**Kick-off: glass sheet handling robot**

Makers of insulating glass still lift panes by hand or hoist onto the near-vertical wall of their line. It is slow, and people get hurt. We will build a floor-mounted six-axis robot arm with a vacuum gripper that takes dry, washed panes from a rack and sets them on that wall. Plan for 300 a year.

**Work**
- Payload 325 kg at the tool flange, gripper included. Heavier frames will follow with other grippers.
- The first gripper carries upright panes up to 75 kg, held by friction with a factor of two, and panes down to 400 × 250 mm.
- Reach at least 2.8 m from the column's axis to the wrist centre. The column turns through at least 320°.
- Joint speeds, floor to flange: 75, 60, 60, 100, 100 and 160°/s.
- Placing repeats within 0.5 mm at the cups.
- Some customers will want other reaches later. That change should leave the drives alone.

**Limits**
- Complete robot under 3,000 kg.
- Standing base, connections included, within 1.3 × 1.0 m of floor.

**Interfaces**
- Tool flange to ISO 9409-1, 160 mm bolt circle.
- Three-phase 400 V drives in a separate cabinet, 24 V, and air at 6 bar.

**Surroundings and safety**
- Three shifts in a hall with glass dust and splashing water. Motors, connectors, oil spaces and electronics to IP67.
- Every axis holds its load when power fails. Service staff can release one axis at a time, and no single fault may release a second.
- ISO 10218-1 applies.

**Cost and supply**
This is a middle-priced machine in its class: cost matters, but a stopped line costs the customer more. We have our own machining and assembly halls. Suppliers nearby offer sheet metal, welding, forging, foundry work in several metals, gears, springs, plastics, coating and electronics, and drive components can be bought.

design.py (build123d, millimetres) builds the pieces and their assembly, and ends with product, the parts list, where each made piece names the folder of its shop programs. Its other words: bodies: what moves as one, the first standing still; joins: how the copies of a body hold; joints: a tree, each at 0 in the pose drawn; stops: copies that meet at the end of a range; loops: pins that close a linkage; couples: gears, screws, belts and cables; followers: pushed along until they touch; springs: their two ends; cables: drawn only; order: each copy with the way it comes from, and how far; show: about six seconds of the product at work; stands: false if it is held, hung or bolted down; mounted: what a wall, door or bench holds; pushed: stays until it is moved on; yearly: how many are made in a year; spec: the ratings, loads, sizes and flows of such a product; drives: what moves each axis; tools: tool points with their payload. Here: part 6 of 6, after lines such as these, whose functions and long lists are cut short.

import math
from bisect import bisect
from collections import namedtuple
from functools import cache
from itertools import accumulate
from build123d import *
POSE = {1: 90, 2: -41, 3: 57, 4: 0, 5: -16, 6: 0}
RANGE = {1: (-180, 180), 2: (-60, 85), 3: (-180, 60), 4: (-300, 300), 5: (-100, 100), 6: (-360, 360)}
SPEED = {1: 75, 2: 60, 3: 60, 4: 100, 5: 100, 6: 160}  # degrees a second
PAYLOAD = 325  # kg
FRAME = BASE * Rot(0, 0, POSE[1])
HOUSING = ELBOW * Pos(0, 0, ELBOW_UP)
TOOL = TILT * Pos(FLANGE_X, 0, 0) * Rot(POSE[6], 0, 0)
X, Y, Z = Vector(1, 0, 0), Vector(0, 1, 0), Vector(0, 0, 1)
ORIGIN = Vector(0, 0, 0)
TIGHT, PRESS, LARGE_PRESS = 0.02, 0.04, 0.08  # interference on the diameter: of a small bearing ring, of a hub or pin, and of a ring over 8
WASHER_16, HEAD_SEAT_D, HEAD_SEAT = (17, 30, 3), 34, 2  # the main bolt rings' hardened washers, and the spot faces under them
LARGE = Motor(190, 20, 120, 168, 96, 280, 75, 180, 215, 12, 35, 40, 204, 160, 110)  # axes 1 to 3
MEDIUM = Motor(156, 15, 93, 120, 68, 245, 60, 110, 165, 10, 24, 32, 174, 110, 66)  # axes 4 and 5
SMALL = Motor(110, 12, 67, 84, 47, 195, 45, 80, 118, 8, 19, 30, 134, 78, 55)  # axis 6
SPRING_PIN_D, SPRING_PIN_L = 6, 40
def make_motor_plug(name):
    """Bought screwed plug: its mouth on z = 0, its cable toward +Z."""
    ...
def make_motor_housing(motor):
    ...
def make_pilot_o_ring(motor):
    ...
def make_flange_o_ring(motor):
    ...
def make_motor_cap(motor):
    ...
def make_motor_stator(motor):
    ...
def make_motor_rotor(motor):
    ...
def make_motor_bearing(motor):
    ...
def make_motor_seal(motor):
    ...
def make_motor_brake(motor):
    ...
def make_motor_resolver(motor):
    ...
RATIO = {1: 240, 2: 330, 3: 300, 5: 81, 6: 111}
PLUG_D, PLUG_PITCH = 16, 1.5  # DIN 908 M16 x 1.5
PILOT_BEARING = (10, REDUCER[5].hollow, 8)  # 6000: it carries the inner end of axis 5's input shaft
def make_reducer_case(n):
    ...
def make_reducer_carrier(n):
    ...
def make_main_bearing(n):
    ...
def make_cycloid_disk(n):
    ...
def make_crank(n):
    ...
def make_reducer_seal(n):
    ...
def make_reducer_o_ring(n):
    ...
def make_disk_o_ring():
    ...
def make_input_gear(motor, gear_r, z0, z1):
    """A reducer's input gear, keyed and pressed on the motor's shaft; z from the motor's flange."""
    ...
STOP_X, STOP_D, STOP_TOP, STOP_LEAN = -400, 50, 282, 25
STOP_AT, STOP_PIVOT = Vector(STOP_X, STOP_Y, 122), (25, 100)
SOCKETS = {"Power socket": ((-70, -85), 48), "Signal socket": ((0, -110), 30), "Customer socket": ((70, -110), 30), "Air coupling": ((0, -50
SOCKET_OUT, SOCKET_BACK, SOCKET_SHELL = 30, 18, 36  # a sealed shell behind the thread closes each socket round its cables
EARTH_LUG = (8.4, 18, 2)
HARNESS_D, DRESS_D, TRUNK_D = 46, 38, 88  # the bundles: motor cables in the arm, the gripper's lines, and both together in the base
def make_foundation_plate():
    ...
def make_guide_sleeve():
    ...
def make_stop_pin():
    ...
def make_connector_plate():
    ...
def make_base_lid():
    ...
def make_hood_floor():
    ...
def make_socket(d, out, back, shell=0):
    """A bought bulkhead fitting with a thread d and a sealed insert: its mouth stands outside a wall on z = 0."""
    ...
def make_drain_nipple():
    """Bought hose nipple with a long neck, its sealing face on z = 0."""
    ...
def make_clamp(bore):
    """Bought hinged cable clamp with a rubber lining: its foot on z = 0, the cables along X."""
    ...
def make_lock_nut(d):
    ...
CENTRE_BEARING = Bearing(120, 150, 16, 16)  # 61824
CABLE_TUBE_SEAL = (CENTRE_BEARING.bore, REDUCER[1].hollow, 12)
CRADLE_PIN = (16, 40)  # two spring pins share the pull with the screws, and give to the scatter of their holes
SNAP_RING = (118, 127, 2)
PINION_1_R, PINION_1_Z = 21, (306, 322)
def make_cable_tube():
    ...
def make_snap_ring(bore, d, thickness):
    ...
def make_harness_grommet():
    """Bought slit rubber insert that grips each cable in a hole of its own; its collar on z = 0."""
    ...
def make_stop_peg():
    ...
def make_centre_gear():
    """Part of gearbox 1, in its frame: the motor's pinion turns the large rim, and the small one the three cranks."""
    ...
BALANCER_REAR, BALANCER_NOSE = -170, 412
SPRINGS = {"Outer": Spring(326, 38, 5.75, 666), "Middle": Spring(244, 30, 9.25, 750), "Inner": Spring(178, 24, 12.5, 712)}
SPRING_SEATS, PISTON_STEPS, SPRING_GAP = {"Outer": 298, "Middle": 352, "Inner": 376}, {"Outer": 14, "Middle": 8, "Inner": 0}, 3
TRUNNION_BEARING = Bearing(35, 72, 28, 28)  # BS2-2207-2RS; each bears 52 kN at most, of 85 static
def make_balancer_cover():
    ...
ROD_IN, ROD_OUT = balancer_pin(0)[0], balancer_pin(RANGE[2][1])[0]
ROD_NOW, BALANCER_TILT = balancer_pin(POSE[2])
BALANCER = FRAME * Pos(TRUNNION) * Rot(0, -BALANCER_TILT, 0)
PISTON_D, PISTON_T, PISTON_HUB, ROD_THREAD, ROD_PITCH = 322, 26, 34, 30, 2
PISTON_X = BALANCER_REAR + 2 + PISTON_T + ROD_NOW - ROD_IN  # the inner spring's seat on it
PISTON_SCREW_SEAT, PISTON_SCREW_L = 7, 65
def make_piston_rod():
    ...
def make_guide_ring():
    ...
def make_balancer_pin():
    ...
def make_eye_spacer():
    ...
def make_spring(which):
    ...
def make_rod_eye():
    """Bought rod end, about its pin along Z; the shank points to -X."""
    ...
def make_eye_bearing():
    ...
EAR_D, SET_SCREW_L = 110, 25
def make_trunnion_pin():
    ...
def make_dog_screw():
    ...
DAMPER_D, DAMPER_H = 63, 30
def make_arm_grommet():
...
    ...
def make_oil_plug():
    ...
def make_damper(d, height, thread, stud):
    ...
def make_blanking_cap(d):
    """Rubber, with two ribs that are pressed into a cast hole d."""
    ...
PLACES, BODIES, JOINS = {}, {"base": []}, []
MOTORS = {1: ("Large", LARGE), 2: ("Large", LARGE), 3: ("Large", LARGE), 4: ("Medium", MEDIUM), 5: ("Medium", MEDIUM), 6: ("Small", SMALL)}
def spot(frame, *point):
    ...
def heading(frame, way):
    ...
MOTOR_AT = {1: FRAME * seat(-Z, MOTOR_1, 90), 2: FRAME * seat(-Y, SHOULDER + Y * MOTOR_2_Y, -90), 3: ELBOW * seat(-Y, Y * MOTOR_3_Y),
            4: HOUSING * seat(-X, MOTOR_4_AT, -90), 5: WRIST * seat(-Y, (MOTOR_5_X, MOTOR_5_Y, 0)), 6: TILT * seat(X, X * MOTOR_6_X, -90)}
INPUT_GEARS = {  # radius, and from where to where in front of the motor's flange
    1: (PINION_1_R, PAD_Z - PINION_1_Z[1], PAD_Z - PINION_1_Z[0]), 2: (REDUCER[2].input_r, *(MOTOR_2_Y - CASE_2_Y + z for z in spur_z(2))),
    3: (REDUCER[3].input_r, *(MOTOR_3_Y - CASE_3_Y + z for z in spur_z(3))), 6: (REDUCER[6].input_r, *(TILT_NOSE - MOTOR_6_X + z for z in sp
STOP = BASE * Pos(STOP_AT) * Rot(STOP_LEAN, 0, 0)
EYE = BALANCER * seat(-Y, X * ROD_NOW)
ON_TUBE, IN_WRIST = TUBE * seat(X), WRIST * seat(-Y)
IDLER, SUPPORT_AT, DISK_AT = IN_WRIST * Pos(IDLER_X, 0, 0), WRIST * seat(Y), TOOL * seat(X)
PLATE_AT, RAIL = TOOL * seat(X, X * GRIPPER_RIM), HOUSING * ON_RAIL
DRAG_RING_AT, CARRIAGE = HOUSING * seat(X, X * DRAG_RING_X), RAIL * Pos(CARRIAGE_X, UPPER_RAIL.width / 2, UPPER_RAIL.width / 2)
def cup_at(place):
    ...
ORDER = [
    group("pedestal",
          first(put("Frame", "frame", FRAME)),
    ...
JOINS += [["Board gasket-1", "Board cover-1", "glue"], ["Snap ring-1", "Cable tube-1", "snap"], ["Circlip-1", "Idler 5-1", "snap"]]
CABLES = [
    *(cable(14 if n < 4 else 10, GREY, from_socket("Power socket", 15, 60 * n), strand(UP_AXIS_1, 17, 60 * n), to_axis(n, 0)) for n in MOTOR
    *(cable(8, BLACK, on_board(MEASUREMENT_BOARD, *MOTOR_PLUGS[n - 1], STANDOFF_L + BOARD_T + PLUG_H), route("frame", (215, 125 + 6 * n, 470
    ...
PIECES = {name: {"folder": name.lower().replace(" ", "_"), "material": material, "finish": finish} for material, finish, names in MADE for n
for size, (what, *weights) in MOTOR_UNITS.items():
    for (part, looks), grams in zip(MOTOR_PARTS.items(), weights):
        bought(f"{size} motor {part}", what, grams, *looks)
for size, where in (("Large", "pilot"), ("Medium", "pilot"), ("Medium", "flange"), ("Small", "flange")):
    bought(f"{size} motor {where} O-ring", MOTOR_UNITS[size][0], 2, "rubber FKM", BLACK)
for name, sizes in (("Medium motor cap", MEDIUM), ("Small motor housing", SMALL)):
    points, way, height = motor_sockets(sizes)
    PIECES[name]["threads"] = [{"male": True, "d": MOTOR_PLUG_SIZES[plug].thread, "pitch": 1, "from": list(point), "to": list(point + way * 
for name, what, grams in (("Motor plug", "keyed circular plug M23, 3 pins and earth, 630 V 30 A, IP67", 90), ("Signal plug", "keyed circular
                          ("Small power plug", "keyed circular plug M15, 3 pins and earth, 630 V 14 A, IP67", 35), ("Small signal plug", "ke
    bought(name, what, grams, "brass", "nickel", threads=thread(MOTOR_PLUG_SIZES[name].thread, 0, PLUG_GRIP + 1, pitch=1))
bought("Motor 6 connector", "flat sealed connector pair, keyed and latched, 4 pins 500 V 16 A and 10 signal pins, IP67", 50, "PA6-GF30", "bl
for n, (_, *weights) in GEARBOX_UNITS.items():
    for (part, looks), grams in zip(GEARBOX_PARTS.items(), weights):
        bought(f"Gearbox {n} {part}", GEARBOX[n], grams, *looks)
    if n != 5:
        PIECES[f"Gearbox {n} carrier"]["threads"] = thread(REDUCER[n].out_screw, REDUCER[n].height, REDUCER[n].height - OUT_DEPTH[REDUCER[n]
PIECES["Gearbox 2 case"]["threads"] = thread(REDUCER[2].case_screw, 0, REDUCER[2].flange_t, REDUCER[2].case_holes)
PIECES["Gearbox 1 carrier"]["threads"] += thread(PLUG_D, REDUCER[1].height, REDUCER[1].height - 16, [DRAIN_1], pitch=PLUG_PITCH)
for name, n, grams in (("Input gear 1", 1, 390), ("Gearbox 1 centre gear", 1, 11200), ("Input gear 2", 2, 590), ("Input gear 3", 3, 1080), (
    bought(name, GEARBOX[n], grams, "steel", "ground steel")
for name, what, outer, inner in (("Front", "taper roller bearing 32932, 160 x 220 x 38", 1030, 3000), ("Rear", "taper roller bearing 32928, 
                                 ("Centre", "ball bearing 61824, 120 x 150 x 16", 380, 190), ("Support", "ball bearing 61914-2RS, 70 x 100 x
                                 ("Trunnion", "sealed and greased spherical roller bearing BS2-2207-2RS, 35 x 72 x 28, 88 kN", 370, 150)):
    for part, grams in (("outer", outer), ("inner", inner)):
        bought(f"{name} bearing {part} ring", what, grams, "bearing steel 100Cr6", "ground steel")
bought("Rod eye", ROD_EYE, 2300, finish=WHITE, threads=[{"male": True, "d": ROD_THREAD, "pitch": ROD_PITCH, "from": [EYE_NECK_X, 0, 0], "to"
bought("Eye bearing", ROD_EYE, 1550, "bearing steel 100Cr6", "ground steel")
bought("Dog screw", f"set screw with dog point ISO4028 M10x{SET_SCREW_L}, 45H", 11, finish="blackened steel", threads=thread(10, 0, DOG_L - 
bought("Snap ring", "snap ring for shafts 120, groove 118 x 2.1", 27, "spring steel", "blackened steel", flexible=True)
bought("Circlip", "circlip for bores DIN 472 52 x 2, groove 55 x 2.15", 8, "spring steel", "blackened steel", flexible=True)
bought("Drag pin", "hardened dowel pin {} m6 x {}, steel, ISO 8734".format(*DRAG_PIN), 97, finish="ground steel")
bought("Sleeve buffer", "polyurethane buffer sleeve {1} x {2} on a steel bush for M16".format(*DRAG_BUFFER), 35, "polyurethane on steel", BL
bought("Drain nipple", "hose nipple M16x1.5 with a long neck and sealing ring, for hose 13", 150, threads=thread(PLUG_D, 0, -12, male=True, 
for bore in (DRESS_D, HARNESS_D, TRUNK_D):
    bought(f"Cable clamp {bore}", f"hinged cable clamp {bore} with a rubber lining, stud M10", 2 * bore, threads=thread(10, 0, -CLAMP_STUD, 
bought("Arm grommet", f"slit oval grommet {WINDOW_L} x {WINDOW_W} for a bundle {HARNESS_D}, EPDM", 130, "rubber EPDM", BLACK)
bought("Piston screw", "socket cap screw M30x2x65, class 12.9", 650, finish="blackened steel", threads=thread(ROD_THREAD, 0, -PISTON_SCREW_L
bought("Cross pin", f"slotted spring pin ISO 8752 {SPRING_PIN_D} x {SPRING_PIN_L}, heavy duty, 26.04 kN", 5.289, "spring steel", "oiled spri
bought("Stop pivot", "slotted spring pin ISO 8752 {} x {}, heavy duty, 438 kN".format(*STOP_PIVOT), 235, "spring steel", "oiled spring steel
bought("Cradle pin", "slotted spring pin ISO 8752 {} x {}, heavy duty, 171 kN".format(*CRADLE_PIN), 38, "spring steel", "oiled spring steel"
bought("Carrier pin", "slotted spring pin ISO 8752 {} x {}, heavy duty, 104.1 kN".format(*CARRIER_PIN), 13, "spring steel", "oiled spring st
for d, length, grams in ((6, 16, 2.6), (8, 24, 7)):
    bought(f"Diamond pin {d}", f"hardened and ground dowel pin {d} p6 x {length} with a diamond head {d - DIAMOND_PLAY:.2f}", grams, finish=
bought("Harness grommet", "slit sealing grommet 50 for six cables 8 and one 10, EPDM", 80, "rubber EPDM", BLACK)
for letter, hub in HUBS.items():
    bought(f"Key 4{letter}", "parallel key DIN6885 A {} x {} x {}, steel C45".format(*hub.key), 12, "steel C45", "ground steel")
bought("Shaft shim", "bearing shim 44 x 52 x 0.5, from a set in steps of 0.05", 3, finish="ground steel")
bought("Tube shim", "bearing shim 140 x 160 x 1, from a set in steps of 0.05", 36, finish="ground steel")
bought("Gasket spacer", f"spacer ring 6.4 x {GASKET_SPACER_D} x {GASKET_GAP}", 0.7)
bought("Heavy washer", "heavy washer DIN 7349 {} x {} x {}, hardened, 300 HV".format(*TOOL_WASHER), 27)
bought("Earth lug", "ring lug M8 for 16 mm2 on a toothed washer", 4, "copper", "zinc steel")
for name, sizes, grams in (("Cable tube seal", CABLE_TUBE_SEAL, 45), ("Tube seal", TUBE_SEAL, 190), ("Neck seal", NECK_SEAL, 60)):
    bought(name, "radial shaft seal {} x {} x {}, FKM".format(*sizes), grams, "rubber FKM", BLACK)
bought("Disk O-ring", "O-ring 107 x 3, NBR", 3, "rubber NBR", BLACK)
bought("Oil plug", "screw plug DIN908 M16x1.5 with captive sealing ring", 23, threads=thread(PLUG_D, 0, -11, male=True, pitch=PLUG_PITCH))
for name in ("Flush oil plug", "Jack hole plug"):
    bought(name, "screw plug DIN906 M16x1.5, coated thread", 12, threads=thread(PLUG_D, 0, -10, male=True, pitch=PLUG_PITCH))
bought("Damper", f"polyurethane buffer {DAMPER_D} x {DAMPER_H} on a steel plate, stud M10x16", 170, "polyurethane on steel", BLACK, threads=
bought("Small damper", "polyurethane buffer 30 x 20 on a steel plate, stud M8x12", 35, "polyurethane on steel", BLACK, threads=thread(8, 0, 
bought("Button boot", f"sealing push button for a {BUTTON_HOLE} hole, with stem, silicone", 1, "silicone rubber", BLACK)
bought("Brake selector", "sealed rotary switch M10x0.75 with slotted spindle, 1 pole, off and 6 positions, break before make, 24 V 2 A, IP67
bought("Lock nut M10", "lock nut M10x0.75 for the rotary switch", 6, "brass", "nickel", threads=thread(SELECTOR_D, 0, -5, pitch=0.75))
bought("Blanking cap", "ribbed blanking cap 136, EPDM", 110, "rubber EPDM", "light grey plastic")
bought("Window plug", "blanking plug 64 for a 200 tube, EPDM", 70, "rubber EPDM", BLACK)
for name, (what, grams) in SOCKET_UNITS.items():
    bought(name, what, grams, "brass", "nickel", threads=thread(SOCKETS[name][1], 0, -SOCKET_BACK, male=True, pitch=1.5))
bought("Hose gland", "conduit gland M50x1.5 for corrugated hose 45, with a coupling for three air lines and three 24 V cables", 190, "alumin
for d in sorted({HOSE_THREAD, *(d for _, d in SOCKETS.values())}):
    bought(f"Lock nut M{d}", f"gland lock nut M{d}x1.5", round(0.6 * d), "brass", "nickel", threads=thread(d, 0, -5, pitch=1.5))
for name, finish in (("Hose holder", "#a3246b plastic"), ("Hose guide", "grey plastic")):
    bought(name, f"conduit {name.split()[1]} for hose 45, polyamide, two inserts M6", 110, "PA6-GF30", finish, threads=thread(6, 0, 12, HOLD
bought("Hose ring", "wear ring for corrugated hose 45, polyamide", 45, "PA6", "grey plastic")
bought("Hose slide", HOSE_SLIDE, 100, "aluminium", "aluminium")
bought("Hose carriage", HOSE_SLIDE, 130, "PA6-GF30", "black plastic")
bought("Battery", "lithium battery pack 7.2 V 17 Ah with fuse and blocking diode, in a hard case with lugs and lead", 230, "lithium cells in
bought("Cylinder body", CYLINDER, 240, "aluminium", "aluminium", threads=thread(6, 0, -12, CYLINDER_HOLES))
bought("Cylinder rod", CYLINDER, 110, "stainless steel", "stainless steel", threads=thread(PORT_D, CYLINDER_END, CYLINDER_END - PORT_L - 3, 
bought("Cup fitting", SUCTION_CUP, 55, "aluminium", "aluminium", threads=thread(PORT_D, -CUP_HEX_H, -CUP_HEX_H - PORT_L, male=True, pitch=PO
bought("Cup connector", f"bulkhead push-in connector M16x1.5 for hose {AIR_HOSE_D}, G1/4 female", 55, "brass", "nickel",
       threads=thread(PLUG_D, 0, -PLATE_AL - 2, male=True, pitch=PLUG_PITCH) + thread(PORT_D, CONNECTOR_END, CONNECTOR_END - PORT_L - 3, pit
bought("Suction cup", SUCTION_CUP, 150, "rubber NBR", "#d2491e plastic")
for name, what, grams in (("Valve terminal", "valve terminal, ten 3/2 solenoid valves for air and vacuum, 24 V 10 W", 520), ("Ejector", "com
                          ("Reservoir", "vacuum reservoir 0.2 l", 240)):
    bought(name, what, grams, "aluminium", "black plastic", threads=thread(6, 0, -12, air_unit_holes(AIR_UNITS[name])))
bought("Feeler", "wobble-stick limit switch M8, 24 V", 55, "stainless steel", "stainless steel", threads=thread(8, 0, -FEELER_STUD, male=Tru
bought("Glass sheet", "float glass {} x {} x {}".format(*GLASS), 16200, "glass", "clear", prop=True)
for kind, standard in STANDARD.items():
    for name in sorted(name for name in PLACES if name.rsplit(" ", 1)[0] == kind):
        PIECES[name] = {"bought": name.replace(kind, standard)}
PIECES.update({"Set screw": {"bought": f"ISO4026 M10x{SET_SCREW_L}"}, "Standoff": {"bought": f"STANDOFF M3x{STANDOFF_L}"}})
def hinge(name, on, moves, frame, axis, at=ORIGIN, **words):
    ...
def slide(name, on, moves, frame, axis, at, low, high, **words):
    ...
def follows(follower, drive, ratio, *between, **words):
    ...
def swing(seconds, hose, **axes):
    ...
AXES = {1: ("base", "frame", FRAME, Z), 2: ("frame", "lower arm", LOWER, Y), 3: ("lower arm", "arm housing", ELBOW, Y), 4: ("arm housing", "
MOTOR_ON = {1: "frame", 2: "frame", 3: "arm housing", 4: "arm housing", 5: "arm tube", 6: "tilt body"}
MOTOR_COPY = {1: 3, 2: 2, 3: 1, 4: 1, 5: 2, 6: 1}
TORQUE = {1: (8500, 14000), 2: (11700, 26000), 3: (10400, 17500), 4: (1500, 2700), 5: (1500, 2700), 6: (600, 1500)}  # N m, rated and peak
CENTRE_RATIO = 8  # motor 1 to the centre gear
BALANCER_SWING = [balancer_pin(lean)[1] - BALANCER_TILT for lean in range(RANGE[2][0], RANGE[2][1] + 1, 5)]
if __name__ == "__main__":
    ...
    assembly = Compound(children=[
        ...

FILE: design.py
        PLACES["Rear cover"][0] * make_rear_cover(),  # Rear cover-1
        PLACES["Wrist gear cover"][0] * make_wrist_gear_cover(),  # Wrist gear cover-1
        PLACES["Wrist cable cover"][0] * make_wrist_cable_cover(),  # Wrist cable cover-1
        PLACES["Gripper box"][0] * make_gripper_box(),  # Gripper box-1
        PLACES["Foundation plate"][0] * make_foundation_plate(),  # Foundation plate-1
        PLACES["Connector plate"][0] * make_connector_plate(),  # Connector plate-1
        PLACES["Base lid"][0] * make_base_lid(),  # Base lid-1
        PLACES["Hood floor"][0] * make_hood_floor(),  # Hood floor-1
        PLACES["Drag ring"][0] * make_drag_ring(),  # Drag ring-1
        PLACES["Board cover"][0] * make_board_cover(),  # Board cover-1

        PLACES["Tilt cover"][0] * make_tilt_cover(),  # Tilt cover-1
        PLACES["Balancer cover"][0] * make_balancer_cover(),  # Balancer cover-1
        *[place * piece for piece in [make_guide_sleeve()] for place in PLACES["Guide sleeve"]],  # Guide sleeve
        PLACES["Cable tube"][0] * make_cable_tube(),  # Cable tube-1
        PLACES["Eye spacer"][0] * make_eye_spacer(),  # Eye spacer-1
        PLACES["Support"][0] * make_support(),  # Support-1
        PLACES["Idler pin"][0] * make_idler_pin(),  # Idler pin-1
        PLACES["Idler washer"][0] * make_idler_washer(),  # Idler washer-1
        PLACES["Turning disk"][0] * make_turning_disk(),  # Turning disk-1
        PLACES["Stop pin"][0] * make_stop_pin(),  # Stop pin-1
        *[place * piece for piece in [make_stop_peg()] for place in PLACES["Stop peg"]],  # Stop peg
        PLACES["Balancer pin"][0] * make_balancer_pin(),  # Balancer pin-1
        PLACES["Piston rod"][0] * make_piston_rod(),  # Piston rod-1
        PLACES["Guide ring"][0] * make_guide_ring(),  # Guide ring-1
        PLACES["Outer spring"][0] * make_spring("Outer"),  # Outer spring-1
        PLACES["Middle spring"][0] * make_spring("Middle"),  # Middle spring-1
        PLACES["Inner spring"][0] * make_spring("Inner"),  # Inner spring-1
        PLACES["Hose spring"][0] * make_hose_spring(),  # Hose spring-1
        PLACES["Shaft 4A"][0] * make_shaft_4a(),  # Shaft 4A-1
        PLACES["Shaft 4B"][0] * make_shaft_4b(),  # Shaft 4B-1
        PLACES["Wheel 4A"][0] * make_wheel_4a(),  # Wheel 4A-1
        PLACES["Wheel 4B"][0] * make_wheel_4b(),  # Wheel 4B-1
        PLACES["Tube gear"][0] * make_tube_gear(),  # Tube gear-1
        PLACES["Pinion 4"][0] * make_pinion_4(),  # Pinion 4-1
        PLACES["Pinion 5"][0] * make_pinion_5(),  # Pinion 5-1
        PLACES["Idler 5"][0] * make_idler_5(),  # Idler 5-1
        PLACES["Wheel 5"][0] * make_wheel_5(),  # Wheel 5-1
        *[place * piece for piece in [make_trunnion_pin()] for place in PLACES["Trunnion pin"]],  # Trunnion pin
        PLACES["Cup plate"][0] * make_cup_plate(),  # Cup plate-1
        PLACES["Rail post"][0] * make_rail_post(),  # Rail post-1
        *[place * piece for piece in [make_rail_link()] for place in PLACES["Rail link"]],  # Rail link
        PLACES["Holder arm"][0] * make_holder_arm(),  # Holder arm-1
        PLACES["Elbow bracket"][0] * make_elbow_bracket(),  # Elbow bracket-1
        PLACES["Upper rail"][0] * make_upper_rail(),  # Upper rail-1
        PLACES["Lower rail"][0] * make_lower_rail(),  # Lower rail-1
        PLACES["Cable guide"][0] * make_cable_guide(),  # Cable guide-1
        PLACES["Board gasket"][0] * make_board_gasket(),  # Board gasket-1
        PLACES["Brake board"][0] * make_brake_board(),  # Brake board-1
        PLACES["Measurement board"][0] * make_measurement_board(),  # Measurement board-1
        *[place * piece for piece in [make_motor_housing(LARGE)] for place in PLACES["Large motor housing"]],  # Large motor housing
        *[place * piece for piece in [make_motor_cap(LARGE)] for place in PLACES["Large motor cap"]],  # Large motor cap
        *[place * piece for piece in [make_motor_stator(LARGE)] for place in PLACES["Large motor stator"]],  # Large motor stator
        *[place * piece for piece in [make_motor_rotor(LARGE)] for place in PLACES["Large motor rotor"]],  # Large motor rotor
        *[place * piece for piece in [make_motor_bearing(LARGE)] for place in PLACES["Large motor bearing"]],  # Large motor bearing
        *[place * piece for piece in [make_motor_brake(LARGE)] for place in PLACES["Large motor brake"]],  # Large motor brake
        *[place * piece for piece in [make_motor_resolver(LARGE)] for place in PLACES["Large motor resolver"]],  # Large motor resolver
        *[place * piece for piece in [make_motor_seal(LARGE)] for place in PLACES["Large motor seal"]],  # Large motor seal
        *[place * piece for piece in [make_motor_housing(MEDIUM)] for place in PLACES["Medium motor housing"]],  # Medium motor housing
        *[place * piece for piece in [make_motor_cap(MEDIUM)] for place in PLACES["Medium motor cap"]],  # Medium motor cap
        *[place * piece for piece in [make_motor_stator(MEDIUM)] for place in PLACES["Medium motor stator"]],  # Medium motor stator
        *[place * piece for piece in [make_motor_rotor(MEDIUM)] for place in PLACES["Medium motor rotor"]],  # Medium motor rotor
        *[place * piece for piece in [make_motor_bearing(MEDIUM)] for place in PLACES["Medium motor bearing"]],  # Medium motor bearing
        *[place * piece for piece in [make_motor_brake(MEDIUM)] for place in PLACES["Medium motor brake"]],  # Medium motor brake
        *[place * piece for piece in [make_motor_resolver(MEDIUM)] for place in PLACES["Medium motor resolver"]],  # Medium motor resolver
        *[place * piece for piece in [make_motor_seal(MEDIUM)] for place in PLACES["Medium motor seal"]],  # Medium motor seal
        PLACES["Small motor housing"][0] * make_motor_housing(SMALL),  # Small motor housing-1
        PLACES["Small motor cap"][0] * make_motor_cap(SMALL),  # Small motor cap-1
        PLACES["Small motor stator"][0] * make_motor_stator(SMALL),  # Small motor stator-1
        PLACES["Small motor rotor"][0] * make_motor_rotor(SMALL),  # Small motor rotor-1
        *[place * piece for piece in [make_motor_bearing(SMALL)] for place in PLACES["Small motor bearing"]],  # Small motor bearing
        PLACES["Small motor brake"][0] * make_motor_brake(SMALL),  # Small motor brake-1
        PLACES["Small motor resolver"][0] * make_motor_resolver(SMALL),  # Small motor resolver-1
        PLACES["Small motor seal"][0] * make_motor_seal(SMALL),  # Small motor seal-1
        *[place * piece for piece in [make_pilot_o_ring(LARGE)] for place in PLACES["Large motor pilot O-ring"]],  # Large motor pilot O-ring
        PLACES["Medium motor pilot O-ring"][0] * make_pilot_o_ring(MEDIUM),  # Medium motor pilot O-ring-1
        PLACES["Medium motor flange O-ring"][0] * make_flange_o_ring(MEDIUM),  # Medium motor flange O-ring-1
        PLACES["Small motor flange O-ring"][0] * make_flange_o_ring(SMALL),  # Small motor flange O-ring-1
        *[place * piece for piece in [make_motor_plug("Motor plug")] for place in PLACES["Motor plug"]],  # Motor plug
        *[place * piece for piece in [make_motor_plug("Signal plug")] for place in PLACES["Signal plug"]],  # Signal plug
        PLACES["Small power plug"][0] * make_motor_plug("Small power plug"),  # Small power plug-1
        PLACES["Small signal plug"][0] * make_motor_plug("Small signal plug"),  # Small signal plug-1
        PLACES["Motor 6 connector"][0] * make_connector_6(),  # Motor 6 connector-1
        PLACES["Gearbox 1 case"][0] * make_reducer_case(1),  # Gearbox 1 case-1
        PLACES["Gearbox 1 carrier"][0] * make_reducer_carrier(1),  # Gearbox 1 carrier-1
        *[place * piece for piece in [make_main_bearing(1)] for place in PLACES["Gearbox 1 bearing"]],  # Gearbox 1 bearing
        *[place * piece for piece in [make_cycloid_disk(1)] for place in PLACES["Gearbox 1 disk"]],  # Gearbox 1 disk
        *[place * piece for piece in [make_crank(1)] for place in PLACES["Gearbox 1 crank"]],  # Gearbox 1 crank
        PLACES["Gearbox 1 seal"][0] * make_reducer_seal(1),  # Gearbox 1 seal-1
        PLACES["Gearbox 1 O-ring"][0] * make_reducer_o_ring(1),  # Gearbox 1 O-ring-1
        PLACES["Gearbox 2 case"][0] * make_reducer_case(2),  # Gearbox 2 case-1
        PLACES["Gearbox 2 carrier"][0] * make_reducer_carrier(2),  # Gearbox 2 carrier-1
        *[place * piece for piece in [make_main_bearing(2)] for place in PLACES["Gearbox 2 bearing"]],  # Gearbox 2 bearing
        *[place * piece for piece in [make_cycloid_disk(2)] for place in PLACES["Gearbox 2 disk"]],  # Gearbox 2 disk
        *[place * piece for piece in [make_crank(2)] for place in PLACES["Gearbox 2 crank"]],  # Gearbox 2 crank
        PLACES["Gearbox 2 seal"][0] * make_reducer_seal(2),  # Gearbox 2 seal-1
        PLACES["Gearbox 2 O-ring"][0] * make_reducer_o_ring(2),  # Gearbox 2 O-ring-1
        PLACES["Gearbox 3 case"][0] * make_reducer_case(3),  # Gearbox 3 case-1
        PLACES["Gearbox 3 carrier"][0] * make_reducer_carrier(3),  # Gearbox 3 carrier-1
        *[place * piece for piece in [make_main_bearing(3)] for place in PLACES["Gearbox 3 bearing"]],  # Gearbox 3 bearing
        *[place * piece for piece in [make_cycloid_disk(3)] for place in PLACES["Gearbox 3 disk"]],  # Gearbox 3 disk
        *[place * piece for piece in [make_crank(3)] for place in PLACES["Gearbox 3 crank"]],  # Gearbox 3 crank
        PLACES["Gearbox 3 seal"][0] * make_reducer_seal(3),  # Gearbox 3 seal-1
        PLACES["Gearbox 3 O-ring"][0] * make_reducer_o_ring(3),  # Gearbox 3 O-ring-1
        PLACES["Gearbox 5 case"][0] * make_reducer_case(5),  # Gearbox 5 case-1
        PLACES["Gearbox 5 carrier"][0] * make_reducer_carrier(5),  # Gearbox 5 carrier-1
        *[place * piece for piece in [make_main_bearing(5)] for place in PLACES["Gearbox 5 bearing"]],  # Gearbox 5 bearing
        *[place * piece for piece in [make_cycloid_disk(5)] for place in PLACES["Gearbox 5 disk"]],  # Gearbox 5 disk
        *[place * piece for piece in [make_crank(5)] for place in PLACES["Gearbox 5 crank"]],  # Gearbox 5 crank
        PLACES["Gearbox 5 seal"][0] * make_reducer_seal(5),  # Gearbox 5 seal-1
        PLACES["Gearbox 5 O-ring"][0] * make_reducer_o_ring(5),  # Gearbox 5 O-ring-1
        PLACES["Gearbox 6 case"][0] * make_reducer_case(6),  # Gearbox 6 case-1
        PLACES["Gearbox 6 carrier"][0] * make_reducer_carrier(6),  # Gearbox 6 carrier-1
        *[place * piece for piece in [make_main_bearing(6)] for place in PLACES["Gearbox 6 bearing"]],  # Gearbox 6 bearing
        *[place * piece for piece in [make_cycloid_disk(6)] for place in PLACES["Gearbox 6 disk"]],  # Gearbox 6 disk
        *[place * piece for piece in [make_crank(6)] for place in PLACES["Gearbox 6 crank"]],  # Gearbox 6 crank
        PLACES["Gearbox 6 seal"][0] * make_reducer_seal(6),  # Gearbox 6 seal-1
        PLACES["Gearbox 6 O-ring"][0] * make_reducer_o_ring(6),  # Gearbox 6 O-ring-1
        PLACES["Input gear 1"][0] * make_input_gear(MOTORS[1][1], *INPUT_GEARS[1]),  # Input gear 1-1
        PLACES["Gearbox 1 centre gear"][0] * make_centre_gear(),  # Gearbox 1 centre gear-1
        PLACES["Input gear 2"][0] * make_input_gear(MOTORS[2][1], *INPUT_GEARS[2]),  # Input gear 2-1
        PLACES["Input gear 3"][0] * make_input_gear(MOTORS[3][1], *INPUT_GEARS[3]),  # Input gear 3-1
        PLACES["Gearbox 5 input shaft"][0] * make_input_shaft_5(),  # Gearbox 5 input shaft-1
        PLACES["Gearbox 5 pilot bearing"][0] * make_ring(*PILOT_BEARING),  # Gearbox 5 pilot bearing-1
        PLACES["Input gear 6"][0] * make_input_gear(MOTORS[6][1], *INPUT_GEARS[6]),  # Input gear 6-1
        PLACES["Front bearing outer ring"][0] * make_bearing_cup(FRONT_BEARING),  # Front bearing outer ring-1
        PLACES["Front bearing inner ring"][0] * make_bearing_cone(FRONT_BEARING),  # Front bearing inner ring-1
        PLACES["Rear bearing outer ring"][0] * make_bearing_cup(REAR_BEARING),  # Rear bearing outer ring-1
        PLACES["Rear bearing inner ring"][0] * make_bearing_cone(REAR_BEARING),  # Rear bearing inner ring-1
        *[place * piece for piece in [make_bearing_cup(SHAFT_BEARING)] for place in PLACES["Shaft bearing outer ring"]],  # Shaft bearing outer ring
        *[place * piece for piece in [make_bearing_cone(SHAFT_BEARING)] for place in PLACES["Shaft bearing inner ring"]],  # Shaft bearing inner ring
        *[place * piece for piece in [make_outer_ring(CENTRE_BEARING)] for place in PLACES["Centre bearing outer ring"]],  # Centre bearing outer ring
        *[place * piece for piece in [make_inner_ring(CENTRE_BEARING)] for place in PLACES["Centre bearing inner ring"]],  # Centre bearing inner ring
        PLACES["Support bearing outer ring"][0] * make_outer_ring(SUPPORT_BEARING),  # Support bearing outer ring-1
        PLACES["Support bearing inner ring"][0] * make_inner_ring(SUPPORT_BEARING),  # Support bearing inner ring-1
        PLACES["Idler bearing outer ring"][0] * make_outer_ring(IDLER_BEARING),  # Idler bearing outer ring-1
        PLACES["Idler bearing inner ring"][0] * make_inner_ring(IDLER_BEARING),  # Idler bearing inner ring-1
        PLACES["Input bearing outer ring"][0] * make_outer_ring(INPUT_BEARING),  # Input bearing outer ring-1
        PLACES["Input bearing inner ring"][0] * make_inner_ring(INPUT_BEARING),  # Input bearing inner ring-1
        PLACES["Rod eye"][0] * make_rod_eye(),  # Rod eye-1
        PLACES["Eye bearing"][0] * make_eye_bearing(),  # Eye bearing-1
        *[place * piece for piece in [make_outer_ring(TRUNNION_BEARING)] for place in PLACES["Trunnion bearing outer ring"]],  # Trunnion bearing outer ring
        *[place * piece for piece in [make_inner_ring(TRUNNION_BEARING)] for place in PLACES["Trunnion bearing inner ring"]],  # Trunnion bearing inner ring
        PLACES["Piston screw"][0] * make_cap_screw(ROD_THREAD, PISTON_SCREW_L),  # Piston screw-1
        *[place * piece for piece in [make_spring_pin(SPRING_PIN_D, SPRING_PIN_L)] for place in PLACES["Cross pin"]],  # Cross pin
        PLACES["Stop pivot"][0] * make_spring_pin(*STOP_PIVOT),  # Stop pivot-1
        PLACES["Harness grommet"][0] * make_harness_grommet(),  # Harness grommet-1
        *[place * piece for piece in [make_arm_grommet()] for place in PLACES["Arm grommet"]],  # Arm grommet
        *[place * piece for piece in [make_clamp(DRESS_D)] for place in PLACES["Cable clamp 38"]],  # Cable clamp 38
        *[place * piece for piece in [make_clamp(HARNESS_D)] for place in PLACES["Cable clamp 46"]],  # Cable clamp 46
        PLACES["Cable clamp 88"][0] * make_clamp(TRUNK_D),  # Cable clamp 88-1
        PLACES["Snap ring"][0] * make_snap_ring(*SNAP_RING),  # Snap ring-1
        PLACES["Circlip"][0] * make_snap_ring(*CIRCLIP),  # Circlip-1
        PLACES["Drag pin"][0] * make_dowel(DRAG_PIN[0] + TIGHT, DRAG_PIN[1]),  # Drag pin-1
        PLACES["Sleeve buffer"][0] * make_ring(*DRAG_BUFFER),  # Sleeve buffer-1
        PLACES["Drain nipple"][0] * make_drain_nipple(),  # Drain nipple-1
        *[place * piece for piece in [make_dog_screw()] for place in PLACES["Dog screw"]],  # Dog screw
        PLACES["Key 4A"][0] * make_key(*HUBS["A"].key),  # Key 4A-1
        PLACES["Key 4B"][0] * make_key(*HUBS["B"].key),  # Key 4B-1
        *[place * piece for piece in [make_ring(*SHAFT_SHIM)] for place in PLACES["Shaft shim"]],  # Shaft shim
        PLACES["Tube shim"][0] * make_ring(*TUBE_SHIM),  # Tube shim-1
        *[place * piece for piece in [make_ring(6.4, GASKET_SPACER_D, GASKET_GAP)] for place in PLACES["Gasket spacer"]],  # Gasket spacer
        *[place * piece for piece in [make_ring(*EARTH_LUG)] for place in PLACES["Earth lug"]],  # Earth lug
        PLACES["Cable tube seal"][0] * make_lip_seal(*CABLE_TUBE_SEAL),  # Cable tube seal-1
        PLACES["Tube seal"][0] * make_lip_seal(*TUBE_SEAL),  # Tube seal-1
        PLACES["Neck seal"][0] * make_lip_seal(*NECK_SEAL),  # Neck seal-1
        PLACES["Disk O-ring"][0] * make_disk_o_ring(),  # Disk O-ring-1
        *[place * piece for piece in [make_oil_plug()] for place in PLACES["Oil plug"]],  # Oil plug
        *[place * piece for piece in [make_set_screw(PLUG_D, 10, 8)] for place in PLACES["Flush oil plug"]],  # Flush oil plug
        *[place * piece for piece in [make_set_screw(PLUG_D, 10, 8)] for place in PLACES["Jack hole plug"]],  # Jack hole plug
        *[place * piece for piece in [make_damper(DAMPER_D, DAMPER_H, 10, 16)] for place in PLACES["Damper"]],  # Damper
        *[place * piece for piece in [make_damper(DAMPER_5_D, DAMPER_5_H, 8, 12)] for place in PLACES["Small damper"]],  # Small damper
        *[place * piece for piece in [make_button_boot()] for place in PLACES["Button boot"]],  # Button boot
        PLACES["Brake selector"][0] * make_brake_selector(),  # Brake selector-1
        PLACES["Lock nut M10"][0] * make_lock_nut(SELECTOR_D),  # Lock nut M10-1
        PLACES["Blanking cap"][0] * make_blanking_cap(CROTCH_WINDOW_D),  # Blanking cap-1
        PLACES["Window plug"][0] * make_window_plug(),  # Window plug-1
        PLACES["Power socket"][0] * make_socket(SOCKETS["Power socket"][1], SOCKET_OUT, SOCKET_BACK, SOCKET_SHELL),  # Power socket-1
        PLACES["Signal socket"][0] * make_socket(SOCKETS["Signal socket"][1], SOCKET_OUT, SOCKET_BACK, SOCKET_SHELL),  # Signal socket-1
        PLACES["Customer socket"][0] * make_socket(SOCKETS["Customer socket"][1], SOCKET_OUT, SOCKET_BACK, SOCKET_SHELL),  # Customer socket-1
        PLACES["Air coupling"][0] * make_socket(SOCKETS["Air coupling"][1], SOCKET_OUT, SOCKET_BACK, SOCKET_SHELL),  # Air coupling-1
        PLACES["Earth terminal"][0] * make_socket(SOCKETS["Earth terminal"][1], SOCKET_OUT, SOCKET_BACK, SOCKET_SHELL),  # Earth terminal-1
        PLACES["Oil drain"][0] * make_socket(SOCKETS["Oil drain"][1], SOCKET_OUT, SOCKET_BACK, SOCKET_SHELL),  # Oil drain-1
        PLACES["Hose gland"][0] * make_hose_gland(),  # Hose gland-1
        PLACES["Lock nut M12"][0] * make_lock_nut(12),  # Lock nut M12-1
        PLACES["Lock nut M16"][0] * make_lock_nut(16),  # Lock nut M16-1
        PLACES["Lock nut M22"][0] * make_lock_nut(22),  # Lock nut M22-1
        *[place * piece for piece in [make_lock_nut(30)] for place in PLACES["Lock nut M30"]],  # Lock nut M30
        PLACES["Lock nut M48"][0] * make_lock_nut(48),  # Lock nut M48-1
        PLACES["Lock nut M50"][0] * make_lock_nut(50),  # Lock nut M50-1
        *[place * piece for piece in [make_hose_holder()] for place in PLACES["Hose holder"]],  # Hose holder
        *[place * piece for piece in [make_hose_holder()] for place in PLACES["Hose guide"]],  # Hose guide
        *[place * piece for piece in [make_hose_ring()] for place in PLACES["Hose ring"]],  # Hose ring
        PLACES["Hose slide"][0] * make_hose_slide(),  # Hose slide-1
        PLACES["Hose carriage"][0] * make_hose_carriage(),  # Hose carriage-1
        PLACES["Battery"][0] * make_battery(),  # Battery-1
        *[place * piece for piece in [make_cylinder_body()] for place in PLACES["Cylinder body"]],  # Cylinder body
        *[place * piece for piece in [make_cylinder_rod()] for place in PLACES["Cylinder rod"]],  # Cylinder rod
        *[place * piece for piece in [make_cup_fitting()] for place in PLACES["Cup fitting"]],  # Cup fitting
        *[place * piece for piece in [make_cup_connector()] for place in PLACES["Cup connector"]],  # Cup connector
        *[place * piece for piece in [make_cup()] for place in PLACES["Suction cup"]],  # Suction cup
        PLACES["Valve terminal"][0] * make_air_unit("Valve terminal"),  # Valve terminal-1
        PLACES["Ejector"][0] * make_air_unit("Ejector"),  # Ejector-1
        PLACES["Reservoir"][0] * make_air_unit("Reservoir"),  # Reservoir-1
        PLACES["Feeler"][0] * make_feeler(),  # Feeler-1
        PLACES["Glass sheet"][0] * make_glass_sheet(),  # Glass sheet-1
        *[place * piece for piece in [make_cap_screw(10, 22)] for place in PLACES["Screw M10x22"]],  # Screw M10x22
        *[place * piece for piece in [make_cap_screw(10, 30)] for place in PLACES["Screw M10x30"]],  # Screw M10x30
        *[place * piece for piece in [make_cap_screw(10, 55)] for place in PLACES["Screw M10x55"]],  # Screw M10x55
        *[place * piece for piece in [make_cap_screw(12, 120)] for place in PLACES["Screw M12x120"]],  # Screw M12x120
        *[place * piece for piece in [make_cap_screw(12, 35)] for place in PLACES["Screw M12x35"]],  # Screw M12x35
        *[place * piece for piece in [make_cap_screw(12, 45)] for place in PLACES["Screw M12x45"]],  # Screw M12x45
        *[place * piece for piece in [make_cap_screw(12, 50)] for place in PLACES["Screw M12x50"]],  # Screw M12x50
        *[place * piece for piece in [make_cap_screw(12, 100)] for place in PLACES["Screw M12x100"]],  # Screw M12x100
        *[place * piece for piece in [make_cap_screw(16, 110)] for place in PLACES["Screw M16x110"]],  # Screw M16x110
        *[place * piece for piece in [make_cap_screw(16, 40)] for place in PLACES["Screw M16x40"]],  # Screw M16x40
        *[place * piece for piece in [make_cap_screw(16, 55)] for place in PLACES["Screw M16x55"]],  # Screw M16x55
        *[place * piece for piece in [make_cap_screw(16, 60)] for place in PLACES["Screw M16x60"]],  # Screw M16x60
        *[place * piece for piece in [make_cap_screw(16, 70)] for place in PLACES["Screw M16x70"]],  # Screw M16x70
        *[place * piece for piece in [make_cap_screw(20, 65)] for place in PLACES["Screw M20x65"]],  # Screw M20x65
        *[place * piece for piece in [make_cap_screw(3, 8)] for place in PLACES["Screw M3x8"]],  # Screw M3x8
        *[place * piece for piece in [make_cap_screw(4, 12)] for place in PLACES["Screw M4x12"]],  # Screw M4x12
        *[place * piece for piece in [make_cap_screw(6, 16)] for place in PLACES["Screw M6x16"]],  # Screw M6x16
        *[place * piece for piece in [make_cap_screw(6, 20)] for place in PLACES["Screw M6x20"]],  # Screw M6x20
        *[place * piece for piece in [make_cap_screw(6, 50)] for place in PLACES["Screw M6x50"]],  # Screw M6x50
        *[place * piece for piece in [make_cap_screw(8, 12)] for place in PLACES["Screw M8x12"]],  # Screw M8x12
        *[place * piece for piece in [make_cap_screw(8, 25)] for place in PLACES["Screw M8x25"]],  # Screw M8x25
        *[place * piece for piece in [make_cap_screw(8, 30)] for place in PLACES["Screw M8x30"]],  # Screw M8x30
        *[place * piece for piece in [make_cap_screw(8, 40)] for place in PLACES["Screw M8x40"]],  # Screw M8x40
        *[place * piece for piece in [make_cap_screw(8, 60)] for place in PLACES["Screw M8x60"]],  # Screw M8x60
        *[place * piece for piece in [make_cap_screw(8, 50)] for place in PLACES["Screw M8x50"]],  # Screw M8x50
        *[place * piece for piece in [make_cap_screw(8, 100)] for place in PLACES["Screw M8x100"]],  # Screw M8x100
        *[place * piece for piece in [make_button_screw(6, 8)] for place in PLACES["Button screw M6x8"]],  # Button screw M6x8
        *[place * piece for piece in [make_button_screw(6, 12)] for place in PLACES["Button screw M6x12"]],  # Button screw M6x12
        *[place * piece for piece in [make_button_screw(6, 16)] for place in PLACES["Button screw M6x16"]],  # Button screw M6x16
        *[place * piece for piece in [make_button_screw(6, 20)] for place in PLACES["Button screw M6x20"]],  # Button screw M6x20
        *[place * piece for piece in [make_button_screw(8, 12)] for place in PLACES["Button screw M8x12"]],  # Button screw M8x12
        *[place * piece for piece in [make_hexagon_bolt(24, 80)] for place in PLACES["Bolt M24x80"]],  # Bolt M24x80
        *[place * piece for piece in [make_ring(*WASHER_16)] for place in PLACES["Washer M16"]],  # Washer M16
        *[place * piece for piece in [make_ring(*TOOL_WASHER)] for place in PLACES["Heavy washer"]],  # Heavy washer
        *[place * piece for piece in [make_ring(25, 44, 4)] for place in PLACES["Washer M24"]],  # Washer M24
        *[place * piece for piece in [make_ring(6.4, 12, WASHER_6_T)] for place in PLACES["Washer M6"]],  # Washer M6
        PLACES["Dowel 12x24"][0] * make_dowel(12, 24),  # Dowel 12x24-1
        PLACES["Dowel 6x16"][0] * make_dowel(6, 16),  # Dowel 6x16-1
        *[place * piece for piece in [make_spring_pin(*CRADLE_PIN)] for place in PLACES["Cradle pin"]],  # Cradle pin
        PLACES["Dowel 8x24"][0] * make_dowel(8, 24),  # Dowel 8x24-1
        *[place * piece for piece in [make_diamond_pin(6, 16)] for place in PLACES["Diamond pin 6"]],  # Diamond pin 6
        PLACES["Diamond pin 8"][0] * make_diamond_pin(8, 24),  # Diamond pin 8-1
        *[place * piece for piece in [make_spring_pin(*CARRIER_PIN)] for place in PLACES["Carrier pin"]],  # Carrier pin
        PLACES["Set screw"][0] * make_set_screw(10, SET_SCREW_L, 5),  # Set screw-1
        *[place * piece for piece in [make_ring(3, STANDOFF_D, STANDOFF_L)] for place in PLACES["Standoff"]],  # Standoff
    ])

product = {
    "name": "Glass sheet handling robot",
    "yearly": 300,
    "pieces": PIECES,
    "bodies": BODIES,
    "joins": JOINS,

    "joints": [
        *(hinge(f"axis {n}", *AXES[n], range=[end - POSE[n] for end in RANGE[n]]) for n in AXES),
        *(hinge(f"rotor {n}", MOTOR_ON[n], f"rotor {n}", MOTOR_AT[n], Z) for n in AXES),
        hinge("centre gear", "frame", "centre gear", FRAME, -Z, Z * PINION_1_Z[0]),
        hinge("drag ring", "arm housing", "drag ring", DRAG_RING_AT, Z, range=[-round(DRAG_SWING, 1), round(DRAG_SWING, 1)]),
        slide("hose carriage", "arm housing", "hose carriage", CARRIAGE, X, ORIGIN, 0, CARRIAGE_STROKE),
        *(hinge(name, "arm housing", name, HOUSING, X, Vector(STAGE_X, *at)) for name, at in (("shaft 4A", SHAFT_A), ("shaft 4B", SHAFT_B))),
        hinge("idler 5", "arm tube", "idler 5", IDLER, Z, Z * TEETH_5[0]),
        hinge("wheel 5", "arm tube", "wheel 5", IN_WRIST, Z, Z * TEETH_5[0]),
        hinge("balancer", "frame", "balancer", BALANCER, -Y, range=[math.floor(min(BALANCER_SWING)), math.ceil(max(BALANCER_SWING))]),
        slide("piston", "balancer", "piston", BALANCER, X, X * BALANCER_NOSE, ROD_IN - ROD_NOW - 2, ROD_OUT - ROD_NOW + 2),
        hinge("stop pin", "base", "stop pin", STOP, -X, range=[0, 2 * STOP_LEAN]),
        *(slide(f"cup {k}", "tool", f"cup {k}", cup_at(place), Z, ORIGIN, -CUP_STROKE, 0) for k, place in enumerate(SLIDING_CUPS, 1)),
    ],
    "stops": [*({"joint": "drag ring", "at": side * round(DRAG_SWING, 1), "between": ["Drag ring-1", "Sleeve buffer-1"]} for side in (1, -1)),
              *({"joint": "stop pin", "at": end, "between": ["Stop pin-1", "Base-1"]} for end in (0, 2 * STOP_LEAN)),
              *({"joint": "hose carriage", "at": end, "between": ["Hose carriage-1", "Hose slide-1"]} for end in (0, CARRIAGE_STROKE))],
    "followers": [{"joint": "drag ring", "between": ["Drag ring-1", "Drag pin-1"], "pushed": True}, {"joint": "stop pin", "between": ["Stop pin-1", "Frame-1"], "pushed": True}],
    "loops": [{"between": ["piston", "lower arm"], "at": spot(EYE, ORIGIN), "axis": heading(EYE, Z)}],
    "couples": [
        follows("centre gear", "axis 1", -RATIO[1] / CENTRE_RATIO, "Gearbox 1 centre gear", "Gearbox 1 crank", unit=True),
        follows("rotor 1", "centre gear", -CENTRE_RATIO, "Input gear 1", "Gearbox 1 centre gear", unit=True),
        *(follows(f"rotor {n}", f"axis {n}", way * RATIO[n], f"Input gear {n}", f"Gearbox {n} crank", unit=True) for n, way in ((2, -1), (3, 1), (6, 1))),
        follows("shaft 4B", "axis 4", -TUBE_GEAR.teeth / PINION_4B.teeth, "Shaft 4B", "Tube gear"),
        follows("shaft 4A", "shaft 4B", -WHEEL_4B.teeth / PINION_4A.teeth, "Shaft 4A", "Wheel 4B"),
        follows("rotor 4", "shaft 4A", WHEEL_4A.teeth / PINION_4.teeth, "Pinion 4", "Wheel 4A"),
        follows("wheel 5", "axis 5", -RATIO[5], "Gearbox 5 input shaft", "Gearbox 5 crank", unit=True),
        follows("idler 5", "wheel 5", -WHEEL_5.teeth / IDLER_5.teeth, "Idler 5", "Wheel 5"),
        follows("rotor 5", "idler 5", -IDLER_5.teeth / PINION_5.teeth, "Pinion 5", "Idler 5"),
    ],
    "springs": [*({"copy": f"{which} spring-1", "from": ["balancer", spot(BALANCER, X * SPRING_SEATS[which])], "to": ["piston", spot(BALANCER, X * (PISTON_X - PISTON_STEPS[which]))]} for which in SPRINGS),
                {"copy": "Hose spring-1", "from": ["arm housing", spot(CARRIAGE, HOLDER_L / 2 + HOSE_SPRING_L, 0, HOLDER_AXIS)], "to": ["hose carriage", spot(CARRIAGE, HOLDER_L / 2, 0, HOLDER_AXIS)]}],
    "drives": [
        *({"joint": f"axis {n}", "by": [f"{MOTORS[n][0]} motor {part}-{MOTOR_COPY[n]}" for part in ("stator", "rotor")], "rated": TORQUE[n][0], "peak": TORQUE[n][1], "speed": SPEED[n], "brake": True} for n in AXES),
        *({"joint": f"cup {k}", "by": [f"Cylinder body-{k}", f"Cylinder rod-{k}"], "rated": 240, "peak": 480, "speed": 100} for k in range(1, len(SLIDING_CUPS) + 1)),
    ],
    "tools": [{"on": "Turning disk-1", "at": spot(TOOL, ORIGIN), "payload_kg": PAYLOAD}],
    "cables": CABLES,
    "order": ORDER,
    "show": [
        swing(0.7, 0, a2=0, a3=-12, a5=12),
        swing(1.5, 90, a1=-70, a2=25, a3=-30, a5=5, a6=90),
        swing(1.2, 140, a1=-95, a2=55, a3=-35, a4=40, a5=-30, a6=55),
        {"move": {f"cup {k}": -CUP_STROKE for k in range(1, len(SLIDING_CUPS) + 1)}, "seconds": 0.4},
        {"move": {f"cup {k}": 0 for k in range(1, len(SLIDING_CUPS) + 1)}, "seconds": 0.4},
        swing(2, 0, a1=0, a2=0, a3=0, a4=0, a5=0, a6=0),
    ],
    "stands": False,
    "mounted": ["Foundation plate-1"],
    "spec": {
        "grams": 2700000,  # the arm weighs 2500 kg with its oil and harness; foundation plate, hose rail and gripper add 200
        "volts": 400,
        "ip": 67,  # of motors, sockets, oil rooms and the boards' box; the ways that carry only sheathed cable are open, and so is the gripper
        "mates": [["Turning disk-1", f"PCD {TOOL_CIRCLE}"]],
        "flows": [  # the vacuum's way through a sliding and a fixed cup; hoses lead on from there
            {"of": "air", "bar": 0.8, "bore": 4, "in": spot(cup_at(SLIDING_CUPS[0]), Z * 10), "out": spot(PLATE_AT, *SLIDING_CUPS[0], 2 - CYLINDER_L)},
            {"of": "air", "bar": 0.8, "bore": 4, "in": spot(cup_at(FIXED_CUPS[0]), Z * 10), "out": spot(PLATE_AT, *FIXED_CUPS[0], 2 - CONNECTOR_BACK)},
        ],
    },
}
